**Kick-off: foldable dual-camera quadcopter**

A large camera brand wants a camera drone for travelling photographers. It will sell it in its own shops and repair it in its own centres. We are to supply 300,000 a year.

**Carrying and flying**
- Folded, with propellers off, it fits a bag pocket of 240 x 115 x 100 mm. Ready to fly, it weighs at most 800 g.
- It hovers for 0.68 h on one charge, drawing 91 W. The brand's chargers fix the pack at 14.6 V nominal. Airlines allow 100 Wh, and the pack must pass UN 38.3.
- It works outdoors in dry weather from -10 to 40 °C, with full throttle in bursts.

**Pictures**
- Two focal lengths, equivalent to 24 and 70 mm, with room for a 3 g filter.
- The picture stays level and steady while the aircraft leans up to 30° any way. In level hover it aims from straight down to 60° up.
- On flat ground the camera stays 10 mm clear at every tilt.

**Safety and handling**
- It senses obstacles all round by day and ahead in the dark, and measures its height over the ground when landing.
- Users unfold it and change packs and propellers without tools. A propeller must not lock onto the wrong motor.
- It takes a microSD card (15 x 11 x 1 mm) and a USB-C data plug with a body of 12.35 x 6.5 mm.
- A repair centre can change an arm with screwdrivers and a soldering iron.

We have the usual plants and partners of a consumer electronics maker: machining, sheet metal, extrusion, forging, casting, plastics and rubber, powder metal, springs, glass, textiles, circuit boards, coating and final assembly, besides the trade in standard parts.

**Design reasoning**

## What 91 W allows

Hover power sets the propellers and the real mass limit. I aim for 724 g, or 1.78 N a rotor. With 221 mm propellers, ideal power is 4 x 1.78^1.5 / √(2 x 1.225 x 0.0384) = 31 W. Taking 60% for the blades and 80% for the motors gives 64 W. The 5 V electronics take at most 4.7 A, or 23.5 W, so the total is 88 W before the 5 V converter's own loss. The same sum reaches 91 W at about 745 g, well before the permitted 800 g.

Four 3.65 V cells of 4,276 mAh give 14.6 V and 62.4 Wh.

Full throttle is my other load case. I expect hover near 4,700 rpm and a top of 8,400, so thrust rises to 1.78 x (8,400/4,700)² = 5.7 N a rotor.

## Getting 221 mm propellers into a bag

| Choice | Taken | Rejected, and why |
|---|---|---|
| Arms | Folding | Fixed: two 23.6 mm motors within 115 mm stand 91 mm apart at most, so propellers of 91 mm would need 75 W ideally, or 157 W with the same losses |
| Rear fold | Over 180°, to lie low with the motor upside down | All four at one height: the rear arm lies outside the front one, whose edge is 43 mm from the middle; half an arm and a pod's radius make that 59, or 118 mm across |
| Cells | One stack, 39.6 mm wide | Two side by side: 39.6 mm of cells, 2.3 of walls, half an arm and a pod's radius put each side at 58 mm, or 116 across |
| Stabiliser | Pan, roll and tilt | Roll and tilt only: a 70 mm lens sees 29° across, so 1° of yaw moves the picture by 3% |

The front arms swing 111° about near-vertical axes. Unfolded, the rotors on one side stand about 229 mm apart, which leaves some 8 mm between blade tips.

## Folds that thrust cannot close

Each fold is a cartridge: a fixed face cam with a ground post, a sliding cam keyed to the arm, and a spring. At either stop the lobes stand half way up their ramps and press the arm home.

- **Detent:** the spring is squeezed by 2.2 mm at 31.4 N/mm, so it gives 69 N. A ramp of 1.2 mm in 21° turns that into 0.23 N·m before friction. With friction I expect release near 0.4 N·m.
- **Front:** the motor's axis is parallel to the fold, so thrust does not turn it. Rotor torque is 0.085 N·m at most. Thrust does bend the hinge by 5.7 N x 127 mm = 0.72 N·m, so a wing of the deck holds the post's tip.
- **Rear:** thrust acts 109 mm from the axis and drives the arm onto its stop with 0.62 N·m, on top of the cam's 0.23. A steel lug 6.7 mm out takes 127 N. On 4.1 mm² of nylon that is 31 MPa, where moist PA6-GF30 bears about 100.

## Torque on the driven axes

| Axis | Needed | Available |
|---|---|---|
| Rotor, hover | 12.9 W / 492 rad/s = 0.026 N·m | 0.04 rated |
| Rotor, full throttle | 0.026 x 3.2 = 0.083 N·m | 0.085 peak |
| Gimbal | 110 g x 1 mm, plus the filter at 21 mm: 0.0017 N·m | 0.012 rated |

The rotors are direct-drive outrunners. Each shaft runs in two 683 bearings, and a pressed collar under the lower one takes the thrust. At 800 rpm/V, peak torque needs about 7 A a motor. Full throttle has 2% in hand, on guessed losses, and at -10 °C the air is a tenth denser: firmware must cap the current, and a bench run must show the thrust left.

At top speed a blade of about 2.8 g pulls on its pin with some 110 N. A steel strap joins the two pins, so the hub does not carry the pull alone. The hub is pushed down 0.9 mm and twisted until its claws catch under the bell. Its keys land on the spokes of a bell of the other hand.

## Cameras, sensors and heat

Both cameras share one housing, so one gimbal serves them. It hangs on four hollow silicone dampers. Mechanical travel is 27° each way in pan, 50° each way in roll, and 135° down to 70° up in tilt.

Four corner fisheyes look round, and two cameras and a rangefinder look down. A LiDAR looks ahead, since cameras alone need light. One cast bracket keeps the front fisheyes and the LiDAR in line, and another the rear fisheyes, even if the plastic skin that they are screwed to warps a little.

The 5 W processor sits on a finned sink with a blower. Its 14 x 14 x 0.4 mm pad at 6 W/mK costs under 2 K; the sink's own rise in air of 40 °C has yet to be worked out. Another sink cools the power board in air that passes from the gimbal's bay to the tail.

## Materials and processes at 300,000 a year

| Pieces | Material | Process, and what it asks |
|---|---|---|
| Frame, deck, arms, covers, legs, feet, hubs, blades | PA6-GF30 | Moulded; oblique hinge holes in frame and deck are drilled; blade tails end in a 0.5 mm land |
| Shell, nose, hatch, belly, hinge covers, bay liner, lens frame | PC-ABS | Moulded; walls mostly 1.2 mm |
| Battery case, cap, holder, latches, key | PC V0 | Moulded; the case tapers 0.55° for its long core |
| LiDAR window, lamp lenses, light pipe | PC | Moulded in polished tools |
| Hinge cams | 42CrMo4 | Metal injection moulded, hardened, ground |
| Bells, motor bases, gimbal, brackets, sinks | Aluminium A380 | Die-cast; running seats turned |
| Straps, washers; blade pins | Stainless 304 | Stamped; cold headed |
| Gimbal plate | 5052-H32 | Stamped |
| Dampers; pads and grommets; port flap | Silicone; EPDM; TPU | Moulded |
| Motor collars | Brass C360 | Turned |
| Springs; foam pads | Spring steel; foam | Coiled; die-cut |
| Boards | FR4 | Etched and reflowed |

Motor kits, gimbal motors, cameras, sensors, cells, bearings, connectors and screws are bought.

## Wires through the folds

Three phase wires and a lamp pair run in every arm, and an antenna coax in each front one. They circle the hinge post inside the root, with slack for the whole swing. In the rear arms two waves of wire give that slack. The camera cable and the tilt motor's flex pass through the hollow roll motor.

## Assembly and repair

The bay liner goes into the frame first, then the arms, built with their motors. Deck, gimbal, shell and nose follow. The core board goes in from below, where every flex is plugged before the belly closes. Battery and propellers come last.

For repair, shell and belly come off and the arm's wires are unsoldered. A rear arm then leaves by one hinge screw, but its wires run above the core board, which must come out too. A front arm needs the deck lifted, and the wires of all four arms run up through the deck to their pads, so all may have to be unsoldered.

## Check against the brief

| Target | Verdict |
|---|---|
| 240 x 115 x 100 mm folded | Met: about 213 x 103 x 86 |
| 800 g | 724 g is my aim, not yet a sum: add up the pieces' masses and weigh a sample |
| 0.68 h at 91 W | Missed: 62.4 / 91 = 0.686 h, and less 60 s for the landing it is 0.669 h |
| 14.6 V; under 100 Wh | Met: 62.4 Wh |
| UN 38.3; -10 to 40 °C | Missed until swollen cells have room in the case; then to be tested |
| 24 and 70 mm; 3 g filter | Met: modules of 24 and 70 mm; the lens frame twists off, and with a filter the gimbal needs 0.0017 of its 0.012 N·m |
| Level at 30° lean | Travel met: roll needs 30° of 50°, pan 4° of 27°, tilt 120° of 135°; steadiness and damper sag to be tested |
| Straight down to 60° up | Aim met: 135° down, 70° up; whether the nose shades the upper edge of the 70 mm picture at 60° up is to be tested; if so, the gimbal must move forward |
| Camera 10 mm off the ground | Met: about 14 mm at the worst tilt |
| Obstacles and height | Sensors fitted; coverage to be tested |
| No tools; no wrong propeller | Met: by hand a fold takes 0.4 / 0.109 = 4 N, a latch 7 N and a propeller 9 N; a wrong hub stands 1 mm too high for its claws to catch |
| USB-C and microSD | Met as drawn: the port opening is 30 x 7 mm, which leaves 0.25 mm over and under the plug; tolerances are still to be summed |
| Arm change | Met on paper, but slow at every arm |
| 300,000 a year | Processes suit it; rate to be proved |

Weak spots:
- With propellers on, the front blades trail aft and the folded length is about 305 mm.
- The charge in reserve after 0.68 h is some 20 s of flight at 91 W, and then the aircraft falls. Coming down from 120 m at 3 m/s takes 40 s, so firmware must start the landing with 60 s of charge left. To hover for 0.68 h before that, the cells must grow to 91 x (0.68 + 60/3,600) / 14.6 = 4,342 mAh, and by what cold and ageing take; that, their size and the room for them have to be worked out. If the losses guessed above hold, which a measured hover must show, 91 W leaves about 20 g, less 7 g for each watt lost in the converter, for larger cells and a taller case and frame together.
- Full throttle must stay a burst. The pack board, rotor windings and phase wires would overheat: a motor loses some 7 x 14.6 - 0.083 x 880 = 29 W, which can heat its 5 g of copper by 15 K a second. Firmware must therefore end a burst after 3 s, and sooner if the thermistor on the pack board reads 85 °C. A trial must set the pause between bursts.
- The gimbal motors may give only half their listed peak; measure a sample. Damper stiffness also needs samples.
- The battery socket lies 1 mm from a cell, and the hatch's catch is narrow: 0.45 mm at each of four barbs, which must grow if a pull test frees them. With glue alone, a fall or a hard push could drive the socket into the cell, so a sprung tooth at each side of it snaps past a stop in the case's front wall. A push of 100 N puts 24 MPa on the 4.2 mm² that the teeth catch; whether they hold in a fall, drop tests must show.
- If the cells swell by a tenth over their whole length, 0.6 mm of height is left at their front end, too little for the straps and signal flex above them. Pinched, these could short and start a fire: case and frame must become taller, by what swollen cells and squeezed foam need. The folded height has 14 mm to spare.
- A rear lamp lens may come unglued at about 9 N: the foot needs a lip that keeps it in.
- The USB socket does not charge the pack.

The larger cells, the taller case and frame and the lip for the rear lamp lenses are not yet in the model that follows, and they hold up its release, as do drop tests of the pack and a trial of the self-landing down to the last of the charge.

design.py (build123d, millimetres) builds the pieces and their assembly, and ends with product, the parts list, where each made piece names the folder of its shop programs. Its other words: bodies: what moves as one, the first standing still; joins: how the copies of a body hold; joints: a tree, each at 0 in the pose drawn; stops: copies that meet at the end of a range; followers: pushed along until they touch; springs: their two ends; cables: drawn only; order: each copy with the way it comes from, and how far; show: about six seconds of the product at work; bends: pressed aside as the other moves; yearly: how many are made in a year; spec: the ratings, loads, sizes and flows of such a product; drives: what moves each axis; tools: tool points with their payload; balances: it walks, flies, swims or balances. Part 1 of 5:

FILE: design.py
"""Folding camera quadcopter, stowed. x to the right, y toward the nose, z up."""

import math
from bisect import bisect
from functools import cache
from itertools import accumulate, pairwise

from build123d import *


SIDES = (1, -1)  # right, left


def pairs(*places):
    """Each place on the right, and its twin on the left."""
    return [(side * x, *rest) for x, *rest in places for side in SIDES]


def oblong(x0, x1, y0, y1):
    return [(x0, y0), (x1, y0), (x1, y1), (x0, y1)]


# Mouldings and screws
WALL = 1.2
DRAFT = 1  # degrees
SHUT_OFF = 3.5  # degrees, where one half of a mould shuts on the other
CORNER_R, RIB_R = 0.6, 0.5  # inside corners between walls, and at the roots of ribs and bosses
SEAM_GAP = 0.2
PLAY = 0.2  # between mouldings that move
SCREW_D, SCREW_HEAD_D, SCREW_HEAD_H = 1.7, 3.2, 1.4  # thread-forming, for plastics
PILOT_D, CLEAR_D, WELL_D, BOSS_D = 1.35, 1.9, 3.7, 3.8
SMALL_SCREW_D, SMALL_HEAD_D, SMALL_HEAD_H, SMALL_PILOT_D, SMALL_CLEAR_D = 1.4, 2.7, 1.15, 1.1, 1.6
MACHINE_SCREW_D, MACHINE_CLEAR_D, MACHINE_PITCH = 1.6, 1.8, 0.35  # M1.6, ISO 7045, with a locking patch
SUNK_SCREW_D, SUNK_CLEAR_D, SUNK_PITCH, SUNK_HEAD_D, SUNK_SCREW_L = 2, 2.2, 0.4, 4.5, 5  # M2, ISO 10642, with a locking patch

# Upper skin: shell, nose cap and hatch are cut from it
SEAM_Z = 65  # the widest line, where the upper skin meets the frame
TOP_ROWS = [  # y, height, half width, half width of the crown, fullness of the shoulder
    (-89, 68.2, 19, 14, 0.3), (-84, 70.7, 22, 16, 0.3), (-78, 72.6, 25.5, 17.5, 0.2), (-70, 74.4, 28.5, 17.5, 0.1), (-60, 76.3, 30.5, 17.5, 0),
    (-47, 78.4, 32, 17.5, 0), (-30, 80.8, 33.9, 17.5, 0), (-15, 82.7, 35.4, 17.5, 0), (0, 84.2, 36.5, 17.5, 0.1), (15, 85.3, 37.4, 17.3, 0.75),
    (33, 86, 37.7, 17, 1), (52, 85.8, 36.9, 17, 1), (64, 85, 35.9, 16.8, 1), (73.5, 83.9, 34.2, 16.4, 1), (78, 83.2, 32, 16, 1),
    (83.4, 82, 27.3, 15, 1), (87, 80.8, 22.4, 13.5, 1), (91.5, 78.8, 15, 10, 1)]
CROWN_RISE = 0.6
FLANK = [  # share of the flank's width; share of its height where it is lean, and where it is full
    (0.14, 0.06, 0.04), (0.35, 0.16, 0.075), (0.56, 0.31, 0.115), (0.74, 0.49, 0.27), (0.86, 0.65, 0.44), (0.94, 0.8, 0.66), (0.98, 0.91, 0.85), (1, 1, 1)]
SHOULDER = 3  # a crease runs through this point of the flank, and fades where the flank is lean
NOSE_Y, NOSE_R, TAIL_Y, TAIL_R = 90.9, 170, -87.2, 110  # the ends, seen from above
NOSE_SEAM = [(45, 62.5, 0), (34.5, 63.7, 6), (15.4, 84.6, 8), (0, 85.1, 100)]
SCALLOP_FLOOR = [(32.6, 17), (36.5, 14), (37, 5), (32, -4), (26.5, -10), (24.6, -3), (25.8, 5.5), (28.8, 12.5)]  # a finger grip on each side
SCALLOP_RIM = [(33.4, 23.5), (42, 19), (43, 1), (35, -12), (24, -22), (18.4, -6), (21.6, 9), (26.8, 19)]
SCALLOP_AT, SCALLOP_FALL, SCALLOP_DEPTH = (25, -12, 78), (0.52, 0.03), 6
HATCH_HALF, HATCH_FRONT, HATCH_R, HATCH_T = 16.2, -1.8, 6.5, 1.2
HATCH_NOTCH = (67.8, -85.2)  # the height of the hatch's rear edge, and how far a nail gets under it
HATCH_HOOK_Y, HATCH_HOOK_X, HATCH_HOOK_W, HATCH_BARB, HATCH_LEDGE = (-20, -56), 14.6, 6, 0.65, 5  # the ledges hang so far under the shell
MODEM_WINDOW, MODEM_WALL_H = oblong(-11, 11, -63, -36), 6  # bay of the optional modem
FRONT_EYE_AT, FRONT_EYE_YAW, FRONT_EYE_RISE = (28.3, 78.8, 75.2), 43, 20
REAR_EYE_AT, REAR_EYE_YAW, REAR_EYE_RISE = (29.1, -77.6, 67), -45, 16
EYE_D, EYE_BEZEL_T, EYE_BARREL_D, EYE_L = 11.8, 1.4, 6.8, 7
EYE_MOUND_D, EYE_POD_R, EYE_PLAY = 13.4, 8.3, 0.15  # the skin does not touch a camera
SADDLE, SADDLE_WALL = (2.3, 5.6), 1.25  # a bracket holds a barrel from so far to so far behind its bezel
FRONT_BRACKET_Z, FRONT_BRACKET_SCREWS, BRIDGE_Y = (68.7, 74.5), pairs((18.5, 84)), (81.2, 85.2)
REAR_BRACKET_Z, REAR_BRACKET_SCREWS, REAR_BAR_Y, REAR_BAR_H = (66.2, 70.7), pairs((18.6, -73.2)), (-77.3, -75.3), 2.3
REAR_CHEEK_X, BRACKET_PLAY = 22.9, 0.2  # the rear saddles are cut back to here, and stand so far off the pods' walls
EYE_POD_CREST = [(31.4, -48.5, 65.5), (30.5, -50.5, 70.3), (27.8, -52, 73.9), (24.5, -51, 76), (21, -48.5, 77.2), (18.4, -44, 76.4), (17.2, -41, 71.5)]  # a pod's front edge, from outside in
EYE_POD_FLARE = 24  # on its leaning face the inboard edge flares toward the seam, so that the wall draws
EYE_POD_RAMP_Y, EYE_POD_RAMP_DROP = -28, 0.85  # ahead of it a ramp sinks into the flank, to this share of its height
LIDAR_WINDOW, LIDAR_WINDOW_T = [(13.2, 78), (17.2, 68.6)], 2.9  # x, z
LIDAR_SIZE, LIDAR_Z = (22, 8, 7), 73.3
COMPASS_Z, COMPASS_BOARD, COMPASS_SCREWS = 77, [(10.5, 58), (10.5, 72)], pairs((8, 65))  # as far from the heavy currents as the body allows
SHELL_SCREWS, SHELL_SEAT_Z = pairs((9, -70)), 68.4  # under the hatch
ROOF_SCREWS = pairs((20.5, 44))
NOSE_SCREWS, NOSE_WELL_Z = pairs((30.4, 70.3)), 63.8

# Frame, belly and deck
FRAME_ROWS = {  # right half of the outline at each height
    16: [(0, 44), (15, 43.8), (21.3, 43.4), (25.8, 42.2), (27.6, 39.6), (27.9, 35), (27.9, 28), (27.5, 12), (26.6, -15), (25.3, -46), (24.9, -60), (24.7, -71), (24.5, -77), (21.6, -81), (0, -83)],
    38: [(0, 50.5), (15, 50.2), (21.6, 49.6), (26.4, 48), (28.3, 45), (28.6, 39), (28.6, 30), (28.3, 12), (27.3, -15), (25.9, -46), (25.4, -60), (25.2, -71), (25, -77.2), (21.9, -81.4), (0, -83.5)],
    51: [(0, 60), (15, 59.6), (22, 58.6), (27.5, 56.5), (31.2, 52.5), (32.4, 44), (32, 32), (30.4, 12), (29.2, -15), (27.2, -46), (26.6, -60), (26.2, -71), (25.6, -77.5), (22.1, -81.7), (0, -84)],
    57: [(0, 71), (15, 70.5), (22.2, 69), (28, 66), (32.8, 60.5), (35, 49), (35, 33), (33, 12), (31.6, -15), (29.2, -46), (28.8, -60), (28.8, -71), (27.2, -77.8), (22.4, -82.3), (0, -84.5)],
    61: [(0, 81), (15, 80.5), (22.4, 78.5), (28.3, 75), (33.6, 67.5), (36.1, 52), (36.9, 33), (36.2, 12), (34.2, -15), (31, -46), (31.5, -60), (32.6, -71), (29.4, -78.2), (22.7, -83.1), (0, -85.2)],
    SEAM_Z: [(0, 90.3), (15, 89.6), (22.6, 86.6), (28.6, 82), (34.1, 73.5), (36.7, 55), (37.6, 33), (37.2, 12), (35.3, -15), (32.1, -46), (33.4, -60), (35, -71.2), (29.8, -78.4), (23, -83.6), (0, -86)]}
CHIN_LAND, CHIN_Y = 0.6, (52, 74)  # toward the nose the rim ends in a land, which rises out of the skin between these
BELLY_SEAM_Z, FLOOR_Z = 16, 21.5  # FLOOR_Z: the battery lies on it
BAY_HALF, BAY_BACK_Y, BAY_ROOF_Z, BAY_CORNER_R = 25, 37.8, 73.5, 7
BAY_EDGE = [(41.6, FLOOR_Z), (46.5, 38), (56, 51), (64, 57), (67.5, 72)]  # y, z
BAY_ARCH = [(30, 75), (30, 52), (27.2, 52), (25, 62, 7), (21.4, 63.6), (21.2, 75)]  # x, z: the upper corners of the bay's mouth
BAY_ROOF_FRONT = [(30, 66), (19, 70), (18.7, 80.6), (11.2, 80.6), (11.1, 77.5)]
LINER_SCREWS, LINER_FOOT_Y = pairs((13, 33.4)), 30.8
GIMBAL_CABLE_SLOT = oblong(-6, 6, 41, 46)
ROOF_VENT_X, ROOF_VENT_Y, TAIL_VENT_Y, TAIL_VENT_Z = (8.4, 11, 13.6, 16.2), (49.5, 56), (-71, -68.4, -65.8, -63.2), (50.5, 56.5)  # air from the gimbal's bay crosses the power sink and leaves at the tail
TUNNEL_HALF = 23
HINGE_BOX = [(22.1, 12), (40, 12), (40, 41.2), (26.8, 41.2), (22.1, 36.4)]  # carries a front hinge's lug and stop
HINGE_CELLS, HINGE_CELL_TOP = [oblong(23.1, 26.3, y, y + 6.4) for y in (13.8, 21.3, 28.8)], 42
COAX_HOLE, REAR_PAD = oblong(23.5, 25.9, 15.4, 18.6), oblong(22.8, 30, -68.3, -59)
FLOOR_RAIL_X, FLOOR_RAIL_Y = 13, (5, 30)
FLOOR_CABLE_HOLES = [oblong(-8, 8, 31, 35.4), oblong(22.2, 25.4, 0, 7), oblong(20.3, 23.4, -73.2, -68.8)]
DECK_Z, DECK = 60.2, [(14, -75), (23, -66), (23, -3), (29, 0), (29, 29.6)]
DECK_CABLE_HOLES, DECK_RIB_X, DECK_RIB_Y = [oblong(23.4, 27, 1.5, 7), oblong(23.4, 27.4, 15, 20)], 18, (-66, -18)
DECK_SCREWS = pairs((26.2, 11), (25.6, -26), (25.4, -58))
WING_SCREWS, WING_EAR = pairs((20.4, 33.2)), oblong(18, 26, 29, 36.2)
HINGE_NOTCH, HINGE_NOTCH_DRAFT = [(23.6, 26.7), (30.6, 18.4), (50, 20), (50, 55.1), (27.5, 44.6), (23.6, 40.3)], 3
WING = [(25, 29), (27, 24.7), (31.3, 19.4), (36.8, 19.2), (38, 24), (40.1, 28), (40.8, 32), (40.2, 37.5), (38.2, 42.5), (36.6, 47.6), (33, 45.9), (27.9, 42.8), (25.1, 39.6), (24.9, 34)]
WING_TOP_X, WING_WIDEST_Y, WING_FLOOR_Z = 37.4, 29, 59.8
WING_POCKET = [(26.4, 29), (32, 21), (35.6, 21), (36.1, 34), (35.2, 44.8), (26.4, 39.4)]
LUG = [(26, 22.5, 0), (36, 24.5, 5), (40.6, 31, 8), (39.6, 41, 7), (35, 47.2, 3), (26, 42, 0)]
LUG_T, LUG_DRAFT, HINGE_COVER_T, HINGE_COVER_X, HINGE_COVER_SCREW = 3, 9, 2.5, 29, (-7.6, 1)  # the screw in the seat's coordinates
BELLY_Z, BELLY_FRONT = 6.5, [(0, 37.8), (15, 37.8), (21.3, 37.6), (25.4, 36.8), (27.4, 35), (27.9, 32), (27.9, 26)]
BELLY_ROWS = [(14.4, 0.5, 0.15), (11, 3.8, 0.6), (7.3, 7.5, 2.4), (BELLY_Z, 8.9, 3.8)]  # z, drawn in at the sides, and at the ends
BELLY_SCREWS, BELLY_WELL_Z = pairs((19.6, 26), (17.6, -62)), 13.4
BELLY_FEET, BELLY_FOOT = pairs((15.2, -51)), (2.6, 8)
BELLY_BLISTER, BELLY_BLISTER_Z = oblong(-11, 11, -67, -45), 3.6
DOWN_EYES, DOWN_EYE_D, DOWN_EYE_SIZE = [(0, 27.5, BELLY_Z), (0, -56, BELLY_BLISTER_Z)], 8, (9.6, 9.6, 5.9)
RANGER_Y, RANGER_SIZE = -39.5, (16, 6)
INLETS = [*((x, (-2, 13)) for x in (1.5, 4.5, 7.5)), *((x, (22, 31)) for x in (8, 11, 14))]
OUTLET_Y, OUTLET_X, VENT_W = (-42, -39, -36, -33, -30), (18.6, 22.6), 1.5
PORT_HALF, PORT_Z, BUNG_SQUEEZE = 15, (10.3, 17.3), 0.04  # USB-C and microSD behind the flap; it takes a USB-C plug's body of 12.35 x 6.5
NAIL_NOTCH = (9, 1.2)  # under the edges of the flap and of the hatch: across, and deep
TETHER_X, TETHER_SIZE, TETHER_RIB_Y, FLAP_PULL = -14, (1.2, 2), -79.6, 4  # the flap comes out so far, and swings aside on its tether

# Folds. The front axis leans out and forward, and is parallel to its motor's; the rear one points out, forward and a little down
FRONT_PIVOT, FRONT_AXIS, FRONT_HEADING, FRONT_SWING = (33.3, 34.3, 49.9), (0.12, 0.026, 1), (0.024, -1, 0), 111
REAR_PIVOT, REAR_AXIS, REAR_SWING = (28.7, -70.9, 26.6), (0.91, 0.41, -0.07), 180
REAR_MOTOR_AXIS = (-0.077, 0, -1)  # as stowed, upside down
ROOT_H, ROOT_R, ROOT_SOLID_R, HINGE_GAP = 13, 7.3, 8.7, 0.3
CAM_D, CAM_FLATS, CAM_FOOT, CAM_VALLEY, CAM_LIFT, CAM_TRACK_R = 9, 6.4, 1.8, 1.6, 1.2, 3.05  # greased
CAM_RAMP_ARC, CAM_LAND_ARC, CAM_LOBE_H, CAM_DISC_T, CAM_KEY_W, CAM_KEY_R = 21, 10, 0.9, 1.3, 2, 5.45
HINGE_SPRING_D, HINGE_SPRING_WIRE, HINGE_SPRING_COILS, HINGE_SPRING_FREE = 7.4, 1.2, 2.75, 9.9  # 70 N at the stops: an arm lets go at 0.4 N m
POST_D, POST_HOLE_D, POST_COLLAR_D, POST_THREAD = 2.96, 3, 3.3, 3.4  # the fixed cam's ground post, in reamed holes
CAM_SLEEVE_D, CAM_SLEEVE_L, ROOT_HUB_L = 4.6, 3.5, 3.1  # within the spring, the sliding cam's sleeve and the arm's hub run on the post
POST_PILOT, WING_SEAT_W, SINK_W, SINK_D = 0.8, 16.4, 4.2, 6.5  # a front post's tip lies so deep in the wing; the seats of its screw and of a rear post's, along the hinge; the countersink
WASHER_D, WASHER_T, SHIM_T = 6, 0.6, 0.3  # shim DIN 988 3 x 6
FRONT_STOP_ANGLES, FRONT_STOP_H, HEEL_R, HEEL_ARC = (284, 319), 6, 9, 32  # a post on the frame between two heels on the arm
REAR_STOP_R, REAR_STOP_ARC, REAR_STOP_H, REAR_CAM_TAIL = (5.9, 7.55), 30, 2.8, 6.2  # a lug on the fixed cam takes the thrust, and lets the grinding wheel pass
BARREL_D, BARREL = 18, [(8.8, 7.6), (7.4, 12), (4, 14.6)]  # radius, and distance from the seat
WIRE_DUCT_R, WIRE_DUCT_D, WIRE_DUCT_ANGLE, WIRE_SLOT_ARC, PHASE_D = 6.7, 3, 156, 44, 1.2  # the phases are AWG 22 in FEP
WIRE_RING_R, WIRE_RING_W, WIRE_RING_ARC, WIRE_RING_FLOOR = 5.4, 1.3, (-158, 46), 7.4  # the wires go round a front root in this slot, under the wing
ARM_GATE_T = (1.2, 3.2)  # a flat on the outer heel takes the gate, clear of the frame all through the swing
WIRE_MOUTH_R, WIRE_MOUTH_TOP = 5.65, ROOT_H / 2 - WALL  # the beam's channel reaches so far into the root, and so high
WIRE_MOUTH, WING_SLOT_ARC = (0.6, 3.6), (-160, 12)  # t: they enter it here; they leave by a slot in the wing that is as long as the fold

# Arms; s runs from the pivot to the motor, t across
ARM_WALL, ARM_EDGE_R = 1.1, 2.6
POD_R, POD_BACK, SEAT_T = 11.6, 14.5, 1.6
POD_SHAPE = [(1, 0), (0.87, 0.5), (0.5, 0.87), (0, 1), (-0.4, 0.88), (-0.74, 0.68), (-0.96, 0.46), (-1, 0)]  # as shares of length and half width
FRONT_L, FRONT_SEAT_Z, FRONT_SEAM, FRONT_TOP = 127, 2, (-6.5, 0), (6.6, -0.032)  # seam and top: height at the pivot, and slope
FRONT_SIDES = [(4.5, -5.8, 7.7), (9, -2.6, 8.2), (15, -0.4, 8.7), (23, 0.1, 8.9), (35, 0.1, 8.9), (52, -0.2, 8.6), (70, -0.5, 8.2), (87, -0.8, 7.8), (99, -1.2, 7.5), (107, -2.8, 7.4), (112.3, -5.6, 7.5)]  # s, t, t
FRONT_KEEL = [(12.5, 1.3), (27, 4.6), (112.3, 4.8)]  # s, depth of the cover
REAR_L, REAR_OFFSET, REAR_SWEEP, REAR_SEAT_Z, REAR_SEAM, REAR_TOP = 119.5, 10.7, 24.6, 0, (0, -0.054), (9.3, -0.07)
REAR_SIDES = [(2, -4.3, 4.3), (9, -4.4, 4.4), (20, -4.4, 4.4), (36, -4.4, 4.4), (54, -4.3, 4.3), (72, -4.3, 4.3), (86, -4.3, 4.3), (95, -4.4, 4.4), (100.5, -4.9, 4.9), (104.8, -6.1, 6.1)]
REAR_KEEL = [(-3.5, 6), (4, 9), (11, 9), (50, 7), (104.8, 5.1)]
REAR_HEEL_S, REAR_NUB_S, REAR_NUB_H = 8, 90, 4.5
COVER_RIB_S = (40, 65, 90)
LEG_ROWS = [(-6.5, -14.5, 11.6, 0, 11.6), (-9, -14.5, 10.8, -0.2, 11), (-11.3, -14.3, 9.4, -0.6, 9.6), (-13.2, -11.5, 7.6, -1, 7.2), (-16.5, -9.4, 5.8, -1.6, 4.8),
            (-22, -9.7, 3.7, -3, 3.9), (-36, -11.9, -0.8, -6.2, 3.2), (-51.5, -14.3, -6, -10.1, 2.5)]  # z, back, front, widest place, half width
LEG_ROOM = [(-5.5, -13.5, 10.8, 0, 10.7), (-8.7, -13.3, 9.7, -0.2, 9.9), (-10.5, -12.6, 8.5, -0.6, 8.6), (-12.3, -10.6, 6.9, -1, 6.5), (-16, -8.4, 4.8, -1.6, 3.8),
            (-22, -8.6, 2.6, -3, 2.8), (-43, -11.9, -4.2, -8, 1.8)]
LEG_LEAN, LEG_ROOM_Z, LEG_SCREW_Z, LEG_TAB, LEG_PAD_T = 13, -41, -3.8, (5.2, 9.25), 1.2
LEG_BOSS_W, LEG_SEAT_T = 5.4, 10.5  # a boss inside the pod lies on the leg's post, and backs the screw's head
ANTENNA_SIZE, ANTENNA_DEPTH = (3.6, 1, 28), 2.5
FOOT_ROWS = [(-6.45, -14.5, 11.9, 0, 11.6), (-8.6, -14.4, 11.8, 0.3, 11.3), (-10.2, -14.1, 11.7, 1.2, 10.7), (-11.3, -9, 11.6, 3.4, 9.5), (-12.9, 1.5, 11.45, 6.8, 8.05),
             (-15.6, 4.4, 11.25, 7.7, 7.5), (-19, 4.9, 11, 7.9, 7.15)]
FOOT_ROOM = [(-5.6, -13.4, 10.8, 0, 10.5), (-8.3, -13.2, 10.6, 0.2, 10.1), (-9.4, -12.4, 10.5, 0.7, 9.5), (-10.3, -8, 10.4, 2.2, 8.5), (-11.1, -1, 10.3, 4.4, 7.4)]
FOOT_SCREWS, FOOT_WELL_Z, FOOT_PAD_T = [(7.9, 3.9), (7.9, -3.9)], -10.5, 1.4  # the screws lie under the pad
FRONT_LAMP, FRONT_LAMP_HALF = [(11.8, -6.6), (11.1, -9.2), (9.7, -11.4), (7.9, -13.3)], 2.4  # s from the motor, z
REAR_LAMP, REAR_LAMP_Z = [(10.6, 2.6), (13.6, 2.6), (15.2, 0)], (-7.3, -12.8)
LAMP_BOARD, LAMP_BOARD_T = oblong(1.2, 9.2, -2, 2), 0.8

# Rotor motors and propellers; z from the arm's seat
BELL_D, BELL_TOP, BELL_T, RING_T, RING_Z, SPIGOT_H = 23.6, 16, 1.2, 0.8, 3.2, 2
BELL_WINDOW_R, BELL_WINDOW_ARC, BELL_NOTCH_ARC = (4.4, 8, 9.6), 76, 30  # inner, outer and the notch that lets a claw in
BELL_SEAT_D, BELL_SEAT_DEPTH = 7, 0.3
BASE_T, TUBE_D, TUBE_FOOT_D, TUBE_TOP, LEAD_IN = 2.6, 8.6, 9.6, 12.2, 0.3
MOTOR_SCREW_R, MOTOR_SCREW_ANGLES, MOTOR_WIRE_R, MOTOR_WIRE_ANGLE = 7.6, (60, 180, 300), 7.2, 120
BEARING_D, BEARING_H, BEARING_RACE_D, BEARING_Z, BEARING_SHOULDER_D = 7, 3, 4.3, (2.1, 9.05), 6  # size 683
BEARING_SEAT_D, BALL_D = 6.99, 1  # N7
SHAFT_D, SHAFT_L, SHAFT_Z, RETAINER_D, RETAINER_H = 3, 21.8, 0.5, 5, 1.6  # a hardened and ground needle roller, DIN 5402; the retainer is pressed on until the rotor has 0.05 of end float
SHAFT_SLIP, SHAFT_PRESS = 0.01, 0.03  # the shaft, which slides in the bearings, and the holes that it is pressed into, are so far under size
PRELOAD_T, PRELOAD_FREE = 0.1, 0.3  # a curved washer under the bell preloads the bearings with 2 N, and bears being pressed flat
STATOR_D, STATOR_Z, STATOR_SLOTS, COIL_END, MAGNETS, AIR_GAP = 19.6, (5.2, 10.7), 12, 1.3, 14, 0.25
TOOTH_W = 1.6
HUB_Z, HUB_R, HUB_PEDESTAL_D, BLADE_PIN_R, BLADE_PIN_D, STRAP_T = (18.2, 20), 7.85, 7, 6.6, 2.2, 0.8
TENON_D, BLADE_PIN_HEAD, BLADE_PIN_SET = 1.5, (3.6, 0.7), (2.4, 0.5)  # heads: across, and high
CLAW_ARC, CLAW_R, CLAW_T, CLAW_ANGLES, HUB_TWIST = 22, (6.4, 9.3), 1.2, (90, 210, 330), 35
HUB_KEY_ARC, HUB_KEY_ANGLES, HUB_KEY_DEPTH = 16, (90, 330), 1  # keys beside these claws take the drive; on a bell of the other hand they land on the spokes
LOCK_STEP, LOCK_PLAY, HUB_PUSH = 0.6, 1.5, 0.9  # a step behind each claw, degrees before it, and the push that frees the claws
HUB_COLLAR_D = 8.6  # a collar round the spring lands on the bell, and keeps the claws off the windings
PROP_SPRING_D, PROP_SPRING_WIRE, PROP_SPRING_COILS, PROP_SPRING_FREE, PROP_SPRING_TOP = 5, 0.5, 3, 8, 20.8
HANDS = (1, -1, -1, 1)  # front right, front left, rear right, rear left; 1 turns counter-clockwise
BLADE_HEADINGS = [(0, 0), (0, 0), (177, 173), (187, 183)]
BLADE_EYE_R, BLADE_EYE_T, BLADE_SWING = 2.9, 2.2, 112
# Shares of the chord, from the trailing edge, and of the swell. The nose is round; the tail ends in a short bevel and a land of 0.5, as the melt fills nothing finer
AEROFOIL = [(0, 0), (0.04, 0.28), (0.1, 0.44), (0.2, 0.6), (0.35, 0.8), (0.55, 0.96), (0.7, 1), (0.85, 0.86), (0.95, 0.5), (0.99, 0.1)]
BLADE_ROWS = [  # from the pin; leading edge, trailing edge, pitch in degrees, thickness, that of the trailing edge, height: 221 across, 119 of pitch
    (0, 2.3, 2.3, 0, 1.9, 1.1, 0), (7, 3.2, 3.2, 2, 2.1, 1.1, 0), (13, 6, 5.4, 14, 2.1, 0.7, -0.9), (20, 9.8, 8, 21, 2, 0.5, -1.8), (28, 12.6, 9.4, 21, 1.8, 0.5, -2.4),
    (48, 9.8, 9.8, 18.5, 1.6, 0.5, -1.8), (72, 6.4, 8.6, 13.5, 1.4, 0.5, -0.9), (95, 3, 6, 10.5, 1.2, 0.5, -0.3), (103.9, -0.6, 4.4, 9.7, 1.1, 0.5, 0)]

# Gimbal; links in coordinates about the point where the pan and roll axes meet, the camera about its tilt axis
GIMBAL_AT, TILT_Y, TILT_POSE = (0, 75, 26.3), 11.5, 6  # the pan axis lies near the centre of mass
PAN_RANGE, ROLL_RANGE, TILT_RANGE = 27, 50, (-135, 70)
END_STOP_R, END_STOP_ARC, ROLL_STOP_H = (9.7, 11.4), 14, 1.5  # a lug on the rim of the pan cup, and one on the yoke's
TILT_STOP_R, TILT_STOP_ARC, TILT_STOP_DEPTH = (6.5, 8.7), 20, 2  # a fin on the idler cap, in a groove of the camera
GROMMET_HOLE_D, GROMMET_BORE_D, GROMMET_L, GROMMET_FLANGE = 3.5, 2, 1.6, (5, 0.4)
GM_D, GM_L, GM_BASE_D, GM_BASE_T, GM_CUP_L, GM_SCREW_R = 18.6, 8, 17, 1.6, 5.9, 5.5  # gimbal motor
CUP_D, CAST_WALL = 23, 1.2
PAN_CUP_Z, ROLL_CUP_Y, ROLL_MOTOR_Y, YOKE_CUP_Y = (32, 39.4), (-33.1, -27.4), -30.7, (-27, -21.4)
PAN_BRIDGE, PAN_BRIDGE_HALF = [(-32.8, 8, 0), (-32.8, 24, 6), (-23.5, 36, 5), (-9.8, 36, 0), (-9.8, 32.4, 0), (-21.8, 32.4, 3), (-29.6, 22.6, 4), (-29.6, 8, 0)], 5.5  # y, z
YOKE_BOW = [(15, -22.6, 6), (25, -11.6, 6), (25, 3, 0), (21.4, 3, 0), (21.4, -10.8, 4), (13.8, -19.4, 4)]
YOKE_HALF_H, YOKE_RING_D, YOKE_RING_X, YOKE_CAP_T, YOKE_BORE_D = 5.5, 21.6, (20.4, 26.1), 1.1, 19.2
TILT_MOTOR_X, SPIGOT_X, SPIGOT_SLIP, STATOR_PEG = 25.3, (23.5, 22.3), 0.05, (1.2, 1.2)  # the spigots of the motor's cap and of the idler's end here; a peg: across, and high
YOKE_GROOVE = (2.6, 0.6)  # at the back of each ring's bore, across and deep: it takes a cap's key, and the tilt motor's flex
IDLER_D, IDLER_BORE, IDLER_H, IDLER_RACE_D = 10, 6, 3, 7.4  # ball bearing MR106
CAMERA_HALF = [(13, 23.2, 4.5), (19.6, 9.5, 9), (15.2, -23, 5.5)]  # x, z, corner radius
CAMERA_Y, CAMERA_BOSS_X, CAMERA_INSIDE_X, CAMERA_BACK_DEPTH, LENS_FRAME_T = (-11.5, 17), 20, 16.1, 7, 3
TELE_AT, TELE_D, WIDE_AT, WIDE_D = (-2.3, 11), 13, (0, -9.5), 15  # x, z
TELE_WINDOW, WIDE_WINDOW = [(-12.6, 4), (7.6, 4), (4.6, 19), (-8.8, 19)], [(-10.6, -18.2), (10.6, -18.2), (12.4, 0.6), (-12.4, 0.6)]
GLASS_T, GLASS_LAP = 0.6, 0.7
LENS_FRAME_PIPS, LENS_FRAME_PIP = [(11.6, 13), (0, -20.2)], (1.6, 0.3)  # they click into holes; across, and high
LENS_HOOK_R, LENS_HOOK_ANGLES, LENS_HOOK_ARC, LENS_TWIST = (13.6, 15.2), (0, 180), 7, 8  # the frame twists off, for a filter
CAMERA_SIDE_SCREW, CAMERA_SIDE_SEAT, TELE_EAR_X = (9, 11.4), 17, 15.65  # y, z; x of the head's seat, and of the ear that it draws up
CAMERA_BACK_SCREWS, CAMERA_BACK_SEAT, CAMERA_BACK_THREAD = pairs((9.8, 19.6), (11.2, -19.4)), 1.4, 3.6
CAMERA_FIN_X = [2.6 * k for k in range(-3, 4)]
WIDE_BACK_Y, GYRO_SIZE = -4, (9, 7, 2)  # the gyro lies on the back of the wide camera
DAMPERS, DAMPER_D, DAMPER_WALL, DAMPER_TAIL = pairs((13, 44.5), (15, 77)), 7.6, 0.7, 3.6  # hollow, in silicone of 50 Shore A: the gimbal swings at about 9 Hz, and bounces at about 40
DAMPER_NECK_D, DAMPER_SHOULDER_D, DAMPER_HEAD_D = 4, 5.4, 6
PLATE_OUTLINE, PLATE_CORNER_R, PLATE_T = [(9.4, 48), (9.4, 41), (16.5, 41), (19, 56), (19, 80.4), (7, 85)], 3, 1  # the cables rise between its two rear ears
PLATE_WINDOW_D = 5

CASE_HALF, CASE_Z, CASE_Y, CASE_R, CASE_WALL, CASE_DRAFT = 22.5, (21.7, 59.8), (-80, 30), 3.5, 1.05, 0.55
CAP_HALF, CAP_TOP, CAP_Y = 22.8, 64.8, -86.8
CELL_SIZE, CELL_Y, CELL_Z, CELLS = (39.6, 94, 7.6), 22.5, 25.55, 4
FOAM_SIZE, FOAM_X, SOCKET_PAD_SIZE, FOAM_R = (12, 70, 2.5), 11.5, (24, 10, 1), 3  # the outlet straps lie between the foams
HOLDER_HALF, HOLDER_RIB_Y, HOLDER_LIP_L, TAB_SLOT, CAP_LIP_L = 8.7, -77, 5, (13.4, 2.4), 1.5  # the cells' rear stop stands on two lips of the cap
SOCKET_HALF, SOCKET_Z, PLUG_Y = 11.6, (46, 56), (30.3, 34.6)
SOCKET_TOOTH_Z, SOCKET_TOOTH, SOCKET_TONGUE_T = (48, 54), (0.4, 0.75), 0.6  # a sprung tongue at each side keeps the socket off the cells; its tooth: how far it stands out, and how deep it is
BLADE_CONTACTS = [(net, 9.8 - 2.8 * k) for k, net in enumerate(("PACK+", "PACK+", "PACK+", "SMBD", "SMBC", "PACK-", "PACK-", "PACK-"))]  # net and x, in socket and plug alike
CASE_STOP_X, CASE_STOP_Y, CASE_STOP_Z = (19.2, 21), 30.6, (39, 42)  # two pads on the case meet the frame before the socket meets the plug
PLUG_RIB_X = 9.4  # two ribs of the bay's liner back the plug, and the deck's edge holds it in front
LATCH_Z, LATCH_H, LATCH_X, LATCH_Y, LATCH_TRAVEL = 42.5, 8, (19.2, 21.3), (-83.2, -73), 2.3
BUTTON_X, BUTTON_Y, HOOK_X, HOOK_Y = 25.3, -80.9, 24.9, (-76.6, -73.4)
LATCH_SPRING_D, LATCH_SPRING_WIRE, LATCH_SPRING_COILS, LATCH_SPRING_FREE, LATCH_SPRING_Y, LATCH_RIB_X = 3.6, 0.4, 6, 11, -81.4, 11.6  # in line with the button
LATCH_RUNNER_X, LATCH_RUNNER_Z = 13.4, (5.6, 7.5)  # two runners slide between rails of the cap and the pack's board
GAUGE_X, GAUGE_Z, GAUGE_D, POWER_KEY_X, POWER_KEY_SIZE = (-14, -10, -6, -2), 53.5, 1.3, 9.5, (9.5, 4)
GAUGE_PLAY = (0.25, 0.05, 0.25, 0.25)  # the second stub of the light pipe locates it, and the others stand free in their holes
CAP_GATE_W, CAP_GATE_ROOM = 4, 0.6  # the cap's gate is on the end of its lower lip, under a notch in the holder's foot
SWITCH_SIZE, SWITCH_BUTTON_D, SWITCH_BUTTON_H, SWITCH_TRAVEL = (4.5, 4.5, 1.6), 2.4, 0.9, 0.3
KEY_FLANGE, KEY_PLAY, KEY_PAD_SIZE, KEY_PAD_X = (1.2, 1.2), 0.25, (2.4, 5, 3), 4  # the key stands off its switch on two foam pads
PACK_BOARD_Y, PACK_SCREWS = -79.6, [(0, 29), (0, 45.5)]  # x, z
THERMISTOR_AT, THERMISTOR_SIZE = (5, 41), (1.6, 0.8, 0.8)  # on the board's neck, which carries the whole current
PACK_BOARD = [(20, 24.3), (20, 36), (10, 36), (10, 49), (20, 49), (20, 57.2)]

# Boards, cooling and sensors
BOARD_T = 1
POWER_Z, POWER_BOARD, POWER_SCREWS = 64.4, [(23, -16), (23, 30), (13, 30), (13, 34.8)], pairs((19.5, -12.5), (19.5, 26))
CORE_Z, CORE_Y, CORE_SCREWS = 15.4, (-81.2, 30), pairs((17.5, 17), (17.5, -26), (14, -72))
CORE_BOARD = [(14.6, CORE_Y[0]), (21, -76), (21, -65.5), (14.4, -65.5), (14.4, -58.5), (21, -58.5), (21, 22.6), (16.2, 22.6), (16.2, CORE_Y[1])]
SATELLITE_Z, SATELLITE_BOARD, SATELLITE_SCREWS, PATCH_SIZE = 75.5, [(18.6, 4), (18.6, 34)], pairs((15.5, 6.5), (15.5, 31.5)), (25, 25, 4)
PACK_VOLTS, PACK_PEAK_AMPS, CORE_VOLTS, CORE_AMPS = 14.6, 30, 5, 4.7
LOOM_PADS, PHASE_PITCH, LAMP_PADS, CORE_LEAD_PADS = [(18, 17), (18, 3)], 4.1, [(20.8, 10.8), (20.8, 9.2)], (15, 26.6)  # on the power board: front, rear
POWER_SINK_Z, POWER_SINK_Y, POWER_FIN_X, POWER_FIN_H, GAP_STRIP_SIZE = 67.4, (-4.5, 29), [3.6 * k for k in range(-4, 5)], 3.2, (30, 2, 0.4)  # the strip lies between the front and rear bridges
SOCKETS = {  # under the core board, where they are plugged before the belly closes
    "power": (4, 22.6), "cameras": (-1, 27), "gimbal": (-9, 22.6), "satellite": (-11.6, 27), "LiDAR": (-7, 17), "compass": (1.5, 17), "front down": (11.6, 27), "rear down": (10, -55), "rangefinder": (13.5, -39.5),
    "inertial": (18, -11), "blower": (-18, -11), **{f"{name} {what}": (side * 18, y) for name, side in zip(("right", "left"), SIDES) for what, y in (("antenna", 11.6), ("front", 4.6), ("rear", -3.2))}}
CELL_TABS, CELL_TAPS, PACK_OUTLET, PACK_BUS = (6, 30), (0, 37), (15, 53.3), (5.4, 46.6)  # on the pack's board; plus is on the right, as in the socket
PROCESSOR_Y, PROCESSOR_SIZE, GAP_PAD_SIZE = -16, (15, 15, 1.4), (14, 14, 0.4)  # the pad as squeezed, from 0.5
SHIELD_Y, SHIELD_SIZE = (4, -44), (28, 22, 2.4)
SINK_Z, SINK_HALF, SINK_Y, SINK_FIN_Y, SINK_FIN_H, SINK_FIN_X = 12.4, 15, (-30, 21), (-29, -8), 4.2, [2.8 * k for k in range(-5, 6)]
BLOWER_Y, BLOWER_SIZE = 5.5, (24, 24, 3.8)
USB_X, USB_SIZE, USB_MOUTH = 8, (8.9, 7.3, 3.2), (8.3, 2.6)  # USB-C
CARD_X, CARD_Y, CARD_SIZE, CARD_DEPTH = -5, -79.6, (12.5, 14.8, 1.6), 13.6  # push-push, for microSD, 15 x 11 x 1: a latched card ends 0.2 short of the flap
IMU_Y, IMU_SIZE, IMU_PAD_SIZE, IMU_PAD_R = -26, (18, 12, 5), (5, 12, 3), 1


# ---------------------------------------------------------------- shapes that the pieces share


def tan(degrees):
    return math.tan(math.radians(degrees))


def polar(radius, degrees, about=(0, 0)):
    return (about[0] + radius * math.cos(math.radians(degrees)), about[1] + radius * math.sin(math.radians(degrees)))


def whole(half):
    """An outline from its right half."""
    return [*half, *((-x, *rest) for x, *rest in reversed(half) if x)]


def twin(plane):
    """The same place on the left side."""
    flip = lambda v: Vector(-v.X, v.Y, v.Z)
    return Plane(flip(plane.origin), flip(plane.x_dir), flip(plane.z_dir))


def both(shape):
    return [shape, shape.mirror(Plane.YZ)]


def block(x0, x1, y0, y1, z0, z1):
    return Solid.make_box(abs(x1 - x0), abs(y1 - y0), abs(z1 - z0), Plane((min(x0, x1), min(y0, y1), min(z0, z1))))


def peg(d, z0, z1, at=(0, 0), draft=0):
    """A round bar along z, d across at z0; it narrows toward z1 by the draft (widens, if that is negative)."""
    base = Plane((*at, z0), x_dir=(1, 0, 0), z_dir=(0, 0, math.copysign(1, z1 - z0)))
    length = abs(z1 - z0)
    return Solid.make_cone(d / 2, d / 2 - length * tan(draft), length, base) if draft else Solid.make_cylinder(d / 2, length, base)


def turned(*profile):
    """A solid of revolution about z, from (radius, z) corners."""
    return Solid.revolve(Face(Wire.make_polygon([(r, 0, z) for r, z in profile])), 360, Axis.Z)


def sector(r0, r1, a0, a1, z0, z1):
    """Part of a ring about z."""
    return Solid.revolve(Face(Wire.make_polygon([(*polar(r, a0), z) for r, z in oblong(r0, r1, z0, z1)])), a1 - a0, Axis.Z)


def inset(points, by):
    """A closed outline with every side moved inward; by is one distance, or one for each point."""
    way = math.copysign(1, sum(a[0] * b[1] - b[0] * a[1] for a, b in pairwise([*points, points[0]])))
    out = []
    for k, point in enumerate(points):
        before, here, after = (Vector(*points[(k + i) % len(points)][:2]) for i in (-1, 0, 1))
        a, b = (Vector(-v.Y, v.X).normalized() * way for v in (here - before, after - here))
        moved = here + (a + b) * ((by[k] if isinstance(by, list) else by) / (1 + a.dot(b)))
        out.append((moved.X, moved.Y, *point[2:]))
    return out


def outline(corners, radius=0, z=0, shrink=0):
    """A polygon with round corners; a corner may carry its own radius as a third number."""
    way = sum(a[0] * b[1] - b[0] * a[1] for a, b in pairwise([*corners, corners[0]]))
    corners, bends = inset(corners, shrink), []
    for k, corner in enumerate(corners):
        before, here, after = (Vector(*corners[(k + i) % len(corners)][:2], z) for i in (-1, 0, 1))
        a, b, r = (before - here).normalized(), (after - here).normalized(), corner[2] if len(corner) > 2 else radius
        r, half = r and max(r - shrink * math.copysign(1, b.cross(a).Z * way), 0.1), math.acos(a.dot(b)) / 2
        bends.append((here + a * (r / math.tan(half)), here + (a + b).normalized() * (r / math.sin(half) - r), here + b * (r / math.tan(half))))
    edges = []
    for (start, middle, end), following in pairwise([*bends, bends[0]]):
        edges += [Edge.make_three_point_arc(start, middle, end)] if (end - start).length else []
        edges.append(Edge.make_line(end, following[0]))
    return Wire(edges)


def pad(corners, z0, z1, radius=0, draft=0, shrink=0):
    """An outline at z0, extruded to z1; it narrows by the draft (widens, if that is negative)."""
    base = outline(corners, radius, z0, shrink)
    if not draft:
        return Solid.extrude(Face(base), (0, 0, z1 - z0))
    return Solid.make_loft([base, outline(corners, radius, z1, shrink + abs(z1 - z0) * tan(draft))], ruled=True)


def eased(solid, radius, way):
    """A solid with the rim of one end rounded; way: the direction in which that end looks."""
    return solid.fillet(radius, solid.faces().sort_by(Axis((0, 0, 0), way))[-1].edges())


def cove(radius, z0, z1):
    """What fills a square inside corner along z; it lies toward +x and -y."""
    return block(0, radius, 0, -radius, z0, z1) - peg(2 * radius, z0, z1, (radius, -radius))


def right_half(shape):
    return shape & block(0, 100, -150, 150, -50, 150)


def doubled(half):
    """A symmetric solid from its right half."""
    return half.fuse(half.mirror(Plane.YZ), glue=True)


def flow(rows, knots, places):
    """Rows of numbers read off at other places, on curves that never overshoot the given ones."""
    steps = [b - a for a, b in pairwise(knots)]
    rates = [[(v - u) / h for u, v in zip(a, b)] for (a, b), h in zip(pairwise(rows), steps)]
    slopes = [rates[0], *([2 * p * q / (p + q) if p * q > 0 else 0 for p, q in zip(a, b)] for a, b in pairwise(rates)), rates[-1]]
    out = []
    for place in places:
        k = min(max(bisect(knots, place) - 1, 0), len(steps) - 1)
        t, h = (place - knots[k]) / steps[k], steps[k]
        out.append([(1 + 2 * t) * (1 - t) ** 2 * a + t * (1 - t) ** 2 * h * p + t * t * (3 - 2 * t) * b + t * t * (t - 1) * h * q
                    for a, b, p, q in zip(rows[k], rows[k + 1], slopes[k], slopes[k + 1])])
    return out


def even(rows, count):
    """So many rows at even steps: a loft through uneven sections bulges."""
    knots = [0, *accumulate(max(abs(v - u) for u, v in zip(a, b)) for a, b in pairwise(rows))]
    return flow(rows, knots, [knots[-1] * k / (count - 1) for k in range(count)])


def even_rings(rings, count):
    rows = even([[v for point in ring for v in point] for ring in rings], count)
    return [[tuple(row[k:k + 3]) for k in range(0, len(row), 3)] for row in rows]


def finer(ring):
    """A closed outline with one more point between each two."""
    rows = [ring[-1], *ring, *ring[:2]]
    knots = [0, *accumulate(math.dist(a, b) for a, b in pairwise(rows))]
    return [tuple(p) for p in flow(rows, knots, [a + (b - a) * t for a, b in pairwise(knots[1:-1]) for t in (0, 0.5)])]


def hull(rings, ruled=False):
    """A smooth solid through closed rings of points."""
    guide = rings[len(rings) // 2]
    spans = [0, *accumulate(math.dist(a, b) for a, b in pairwise([*guide, guide[0]]))]
    return Solid.make_loft([Wire([Edge.make_spline([Vector(p) for p in ring], periodic=True, parameters=spans)]) for ring in rings], ruled)

def sunk(rings, depth, closed=True):
    """The same grid of points, moved under its surface."""
    grid = [[Vector(p) for p in ring] for ring in rings]
    rows, count = len(grid), len(grid[0])

    def normal(i, j):
        across = [grid[i][(j + s) % count if closed else min(max(j + s, 0), count - 1)] for s in (-1, 1)]
        along = [grid[min(max(i + s, 0), rows - 1)][j] for s in (-1, 1)]
        tangent = lambda ends: sum(((end - grid[i][j]).normalized() * s for end, s in zip(ends, (-1, 1)) if (end - grid[i][j]).length), Vector())
        return tangent(across).cross(tangent(along)).normalized()

    middle = grid[rows // 2]
    way = math.copysign(depth, normal(rows // 2, count // 2).dot(sum(middle, Vector()) / count - middle[count // 2]))
    return [[tuple(grid[i][j] + normal(i, j) * way) for j in range(count)] for i in range(rows)]


def level(ring, z):
    return [(x, y, z) for x, y, *_ in ring]


# ---------------------------------------------------------------- upper skin


def eye_plane(at, yaw, rise):
    """The face of a corner camera: z is its line of sight, x lies level."""
    return Plane(at, x_dir=polar(1, yaw + 90), z_dir=(*polar(1, yaw), tan(rise)))


FRONT_EYE = eye_plane(FRONT_EYE_AT, FRONT_EYE_YAW, FRONT_EYE_RISE)
REAR_EYE = eye_plane(REAR_EYE_AT, REAR_EYE_YAW, REAR_EYE_RISE)


def top_height(y):
    return flow([row[1:2] for row in TOP_ROWS], [row[0] for row in TOP_ROWS], [y])[0][0]


@cache
def top_loft(depth=0):
    """The upper skin, or the surface so deep under it: a crown between two creases, and a flank with a shoulder each side."""
    rings = []
    for y, top, half, crown, full in even(TOP_ROWS, 36):
        edge = top - CROWN_RISE
        flank = [(crown + (half - crown) * w, y, edge - (edge - SEAM_Z) * (lean + (plump - lean) * full)) for w, lean, plump in FLANK]
        right = [(crown, y, edge), *flank]
        rings.append([*((-x, y, z) for x, _, z in reversed(right)), (0, y, top), *right])
    if depth:
        rings = sunk(rings, depth, closed=False)
        for end in (0, -1):
            rings[end] = [(x, rings[end][0][1], z) for x, _, z in rings[end]]
    sections, count = [], len(FLANK) + 1
    for ring in rings:
        right = [Vector(p) for p in ring[-count:]]
        right.append(Vector(right[-1].X + 0.3, right[-1].Y, SEAM_Z - 2 - depth))
        left = [Vector(-p.X, p.Y, p.Z) for p in reversed(right)]
        spans = [0, *accumulate(math.dist(a[::2], b[::2]) for a, b in pairwise([(0, 0, 0), *FLANK, (1, 1, 1.15)]))]
        sweeps = lambda points, steps, k: [Edge.make_spline(points[part], parameters=steps[part]) for part in (slice(k + 1), slice(k, None))]
        sections.append(Wire([*sweeps(left, [spans[-1] - s for s in reversed(spans)], count - SHOULDER),
                              Edge.make_spline([left[-1], Vector(ring[count]), right[0]], parameters=[0, 1, 2]),
                              *sweeps(right, spans, SHOULDER), Edge.make_line(right[-1], left[0])]))
    return Solid.make_loft(sections)


@cache
def top_ends(depth=0):
    """All that lies over the seam and between the curved faces of nose and tail."""
    foot = SEAM_Z - 0.5 * bool(depth)
    nose, tail = peg(2 * (NOSE_R - depth), foot, 95, (0, NOSE_Y - NOSE_R), 2), peg(2 * (TAIL_R - depth), foot - 1, 96, (0, TAIL_Y + TAIL_R), 2)
    return (nose & tail) & block(-50, 50, -95, 95, 60, 90)


def eye_pod(depth=0):
    """The cone that carries a rear camera."""
    turns, r, foot = range(0, 181, 30), EYE_POD_R - depth, -4.5 - depth
    face = REAR_EYE.offset(-depth)
    rim = [(r + 0.2, foot), *(polar(r, a) for a in turns), (-r + foot * tan(EYE_POD_FLARE), foot)]
    rings = [[tuple(face.from_local_coords((u - min(u, 0) * depth / r, v))) for u, v in rim]]  # the inboard wall leaves the face at a slant, and is drawn in twice as far
    (x0, y0, base), *_, (x1, y1, _) = EYE_POD_CREST
    crest = inset([(x0 + 0.3, base - 4.5, y0), *((x, z, y) for x, y, z in EYE_POD_CREST), (x1 - 0.3, base - 4.5, y1)], depth)
    rings.append([(x, y, z if z > base else z - 2 * depth) for x, z, y in crest])
    rings.append([(x, EYE_POD_RAMP_Y, min(z, base + (z - base) * EYE_POD_RAMP_DROP)) for x, _, z in rings[-1]])
    arches = [Edge.make_spline([Vector(p) for p in ring], parameters=list(range(len(ring)))) for ring in rings]
    return Solid.make_loft([Wire([arch, Edge.make_line(arch @ 1, arch @ 0)]) for arch in arches], ruled=True)


def scallop(depth=0):
    floor = lambda x, y: SCALLOP_AT[2] - SCALLOP_FALL[0] * (x - SCALLOP_AT[0]) - SCALLOP_FALL[1] * (y - SCALLOP_AT[1])
    rings = []
    for spread, rise in ((0, 0), (0.3, 0.1), (0.6, 0.42), (1, 1), (1.35, 1.6)):
        points = inset([(a + (c - a) * spread, b + (d - b) * spread) for (a, b), (c, d) in zip(SCALLOP_FLOOR, SCALLOP_RIM)], -0.6 * depth * min(3 * spread, 1))
        rings.append([(x, y, floor(x, y) + SCALLOP_DEPTH * rise - 1.15 * depth) for x, y in points])
    return hull(rings)


def hatch_outline(grow):
    half = HATCH_HALF + grow
    return pad([(half, -95, 0), (half, HATCH_FRONT + grow, HATCH_R + grow), (-half, HATCH_FRONT + grow, HATCH_R + grow), (-half, -95, 0)], 60, 92)


def nose_zone(grow):
    """All that lies ahead of the seam round the nose cap; the seam leans back toward its foot."""
    return pad(whole([(45, 110, 0), *NOSE_SEAM]), 55, 95, draft=DRAFT, shrink=-grow - 27 * tan(DRAFT))


@cache
def shell_body(depth=0):
    """The upper shell's outside, or the room so deep under it."""
    recess = hatch_outline(SEAM_GAP + depth) - top_loft(HATCH_T + 0.1 + depth)
    with BuildPart() as body:
        add(top_loft(depth))
        add(both(eye_pod(depth)))
        add([*both(scallop(depth)), recess], mode=Mode.SUBTRACT)
        add(top_ends(depth), mode=Mode.INTERSECT)
    return body.part


def eye_notch(below, grow=0):
    """The seat of a rear camera's bezel and barrel, open toward the seam."""
    slot = lambda r, z0, z1: pad([(r, -below * 12, 0), (r, below * r, r - 0.01), (-r, below * r, r - 0.01), (-r, -below * 12, 0)], z0, z1 - grow)
    barrel = slot(EYE_BARREL_D / 2 + EYE_PLAY + grow, 1, -EYE_L)
    return REAR_EYE * (barrel if below > 0 else barrel + slot(EYE_D / 2 + 0.1 + grow, 3 + grow, 0))


SHELL_BOSSES = [(at, z, depth) for places, z, depth in (  # each with the height of its foot, and the depth of its hole
    (ROOF_SCREWS, BAY_ROOF_Z + WALL, 4.8), (SATELLITE_SCREWS, SATELLITE_Z + BOARD_T, 5), (COMPASS_SCREWS, COMPASS_Z + BOARD_T, 4.5), (REAR_BRACKET_SCREWS, REAR_BRACKET_Z[0] + CAST_WALL, 4.1)) for at in places]


@cache
def make_upper_shell():
    with BuildPart() as room:
        add(shell_body(WALL))
        corners = room.edges().filter_by_position(Axis.Z, SEAM_Z + 1, SEAM_Z + 8)
        fillet([*corners.filter_by_position(Axis.Y, 0, 30), corners.sort_by(Axis.Y)[0]], CORNER_R)  # under the finger grips, and across the tail
        bosses = {at: peg(BOSS_D, z, 90, at, -DRAFT) for at, z, _ in SHELL_BOSSES} | {at: peg(WELL_D + 2, SHELL_SEAT_Z, 90, at, -DRAFT) for at in SHELL_SCREWS}
        add([bosses.pop(at) for at in ROOF_SCREWS + COMPASS_SCREWS + SHELL_SCREWS], mode=Mode.SUBTRACT)
        fillet(room.edges(Select.NEW), RIB_R)
        add([bosses.pop(at) for at in SATELLITE_SCREWS], mode=Mode.SUBTRACT)
        fillet(room.edges(Select.NEW), 0.8)  # wide enough to bridge the crease that they stand on
        add([*bosses.values(), nail_notch(*HATCH_NOTCH, WALL)], mode=Mode.SUBTRACT)
    with BuildPart() as shell:
        add(shell_body())
        add(room.part, mode=Mode.SUBTRACT)
        add([nose_zone(SEAM_GAP / 2), *both(eye_notch(1)), pad(MODEM_WINDOW, 68, 90, 3), nail_notch(*HATCH_NOTCH)], mode=Mode.SUBTRACT)
        add(both(rear_bracket_room()), mode=Mode.SUBTRACT)
        x = HATCH_HOOK_X
        for y in HATCH_HOOK_Y:  # a slot and a ledge for each of the hatch's hooks
            add(both(pad(oblong(x - 2, x + 0.1, y - HATCH_HOOK_W / 2 - 0.3, y + HATCH_HOOK_W / 2 + 0.3), 68, 90)), mode=Mode.SUBTRACT)
            add(both(at_hook(y, [(x + 0.2, 0), (x + 1.4, 0), (x + 1.5, HATCH_LEDGE + 0.7), (x + 0.1, HATCH_LEDGE + 0.7)], HATCH_HOOK_W)))
        add([peg(PILOT_D, z - 1, z + depth, at) for at, z, depth in SHELL_BOSSES], mode=Mode.SUBTRACT)
        add([peg(WELL_D, SHELL_SEAT_Z + WALL, 90, at, -DRAFT) + peg(CLEAR_D, SEAM_Z, 72, at) for at in SHELL_SCREWS], mode=Mode.SUBTRACT)
    return shell.part


def lidar_opening(grow, y0, y1):
    return Plane.XZ * pad(whole(LIDAR_WINDOW), -y0, -y1, 1.4, shrink=-grow)


@cache
def nose_moulding():
    with BuildPart() as room:
        add(top_loft(WALL))
        add(top_ends(WALL), mode=Mode.INTERSECT)
        add([peg(BOSS_D - 0.3, SEAM_Z, 90, at, -DRAFT) for at in NOSE_SCREWS], mode=Mode.SUBTRACT)
        add([peg(BOSS_D - 0.4, FRONT_BRACKET_Z[1], 90, at, -DRAFT) for at in FRONT_BRACKET_SCREWS], mode=Mode.SUBTRACT)
        add(both(FRONT_EYE * peg(EYE_MOUND_D, -1.4, 4, draft=-45)), mode=Mode.SUBTRACT)
    with BuildPart() as cap:
        add(top_loft())
        add(both(FRONT_EYE * peg(EYE_MOUND_D, 0, -4.5, draft=-38)))
        add(both(FRONT_EYE * peg(EYE_MOUND_D - 1, 0, 4, draft=-53)), mode=Mode.SUBTRACT)
        add(top_ends(), mode=Mode.INTERSECT)
        add(nose_zone(-SEAM_GAP / 2), mode=Mode.INTERSECT)
        add(room.part, mode=Mode.SUBTRACT)
        add(lidar_opening(0.05, 84, 95), mode=Mode.SUBTRACT)
        add([peg(PILOT_D, SEAM_Z, SEAM_Z + 5, at) for at in NOSE_SCREWS] + [peg(PILOT_D, SEAM_Z, FRONT_BRACKET_Z[1] + 4.1, at) for at in FRONT_BRACKET_SCREWS], mode=Mode.SUBTRACT)
    return cap.part


@cache
def make_nose_cap():
    with BuildPart() as cap:
        add(nose_moulding())
        add(both(FRONT_EYE * peg(EYE_BARREL_D + 2 * EYE_PLAY, 1, -EYE_L)), mode=Mode.SUBTRACT)  # drilled, as no core can lean that way
    return cap.part


def under_eye(eye):
    """Level coordinates under a corner camera: x runs across its barrel, y back along it."""
    return Plane((eye.origin.X, eye.origin.Y, 0), x_dir=eye.x_dir, z_dir=(0, 0, 1))


def saddle(eye, z0, z1, grow=0):
    half = EYE_BARREL_D / 2 + SADDLE_WALL
    return under_eye(eye) * pad(oblong(-half, half, *SADDLE), z0, z1, 1, 7, -grow)


def rear_saddle(z0, z1, grow=0):
    return saddle(REAR_EYE, z0, z1, grow) & pad(oblong(REAR_CHEEK_X, 40, -90, -60), z0 - 1, z1 + 1, draft=4, shrink=-grow)


def rear_bracket_room():
    """Where the rear bracket passes a pod's inboard wall."""
    low, high = REAR_BRACKET_Z
    bar = pad(oblong(REAR_CHEEK_X - 3, REAR_CHEEK_X + 2, *REAR_BAR_Y), low, low + REAR_BAR_H + BRACKET_PLAY, draft=2, shrink=-BRACKET_PLAY)
    return (rear_saddle(low - 1.5, high + BRACKET_PLAY, BRACKET_PLAY + 1.5 * tan(7)) + bar) & block(REAR_CHEEK_X - 1.6, REAR_CHEEK_X + 2.6, -90, -60, 60, 80)


def saddle_seat(eye, way):
    """Open upward (1) or downward (-1); a camera is aimed in it while its glue sets."""
    r = EYE_BARREL_D / 2 + 0.02
    return eye * pad([(r + 0.3, way * 12, 0), (r, -way * r, r - 0.01), (-r, -way * r, r - 0.01), (-r - 0.3, way * 12, 0)], 1, -EYE_L - 2)


def under_bridge():
    half = LIDAR_SIZE[0] / 2 + 0.3
    return pad(oblong(-half, half, BRIDGE_Y[0] - 1, BRIDGE_Y[1] + 1), FRONT_BRACKET_Z[1] - 2, LIDAR_Z + LIDAR_SIZE[2] / 2, draft=2)
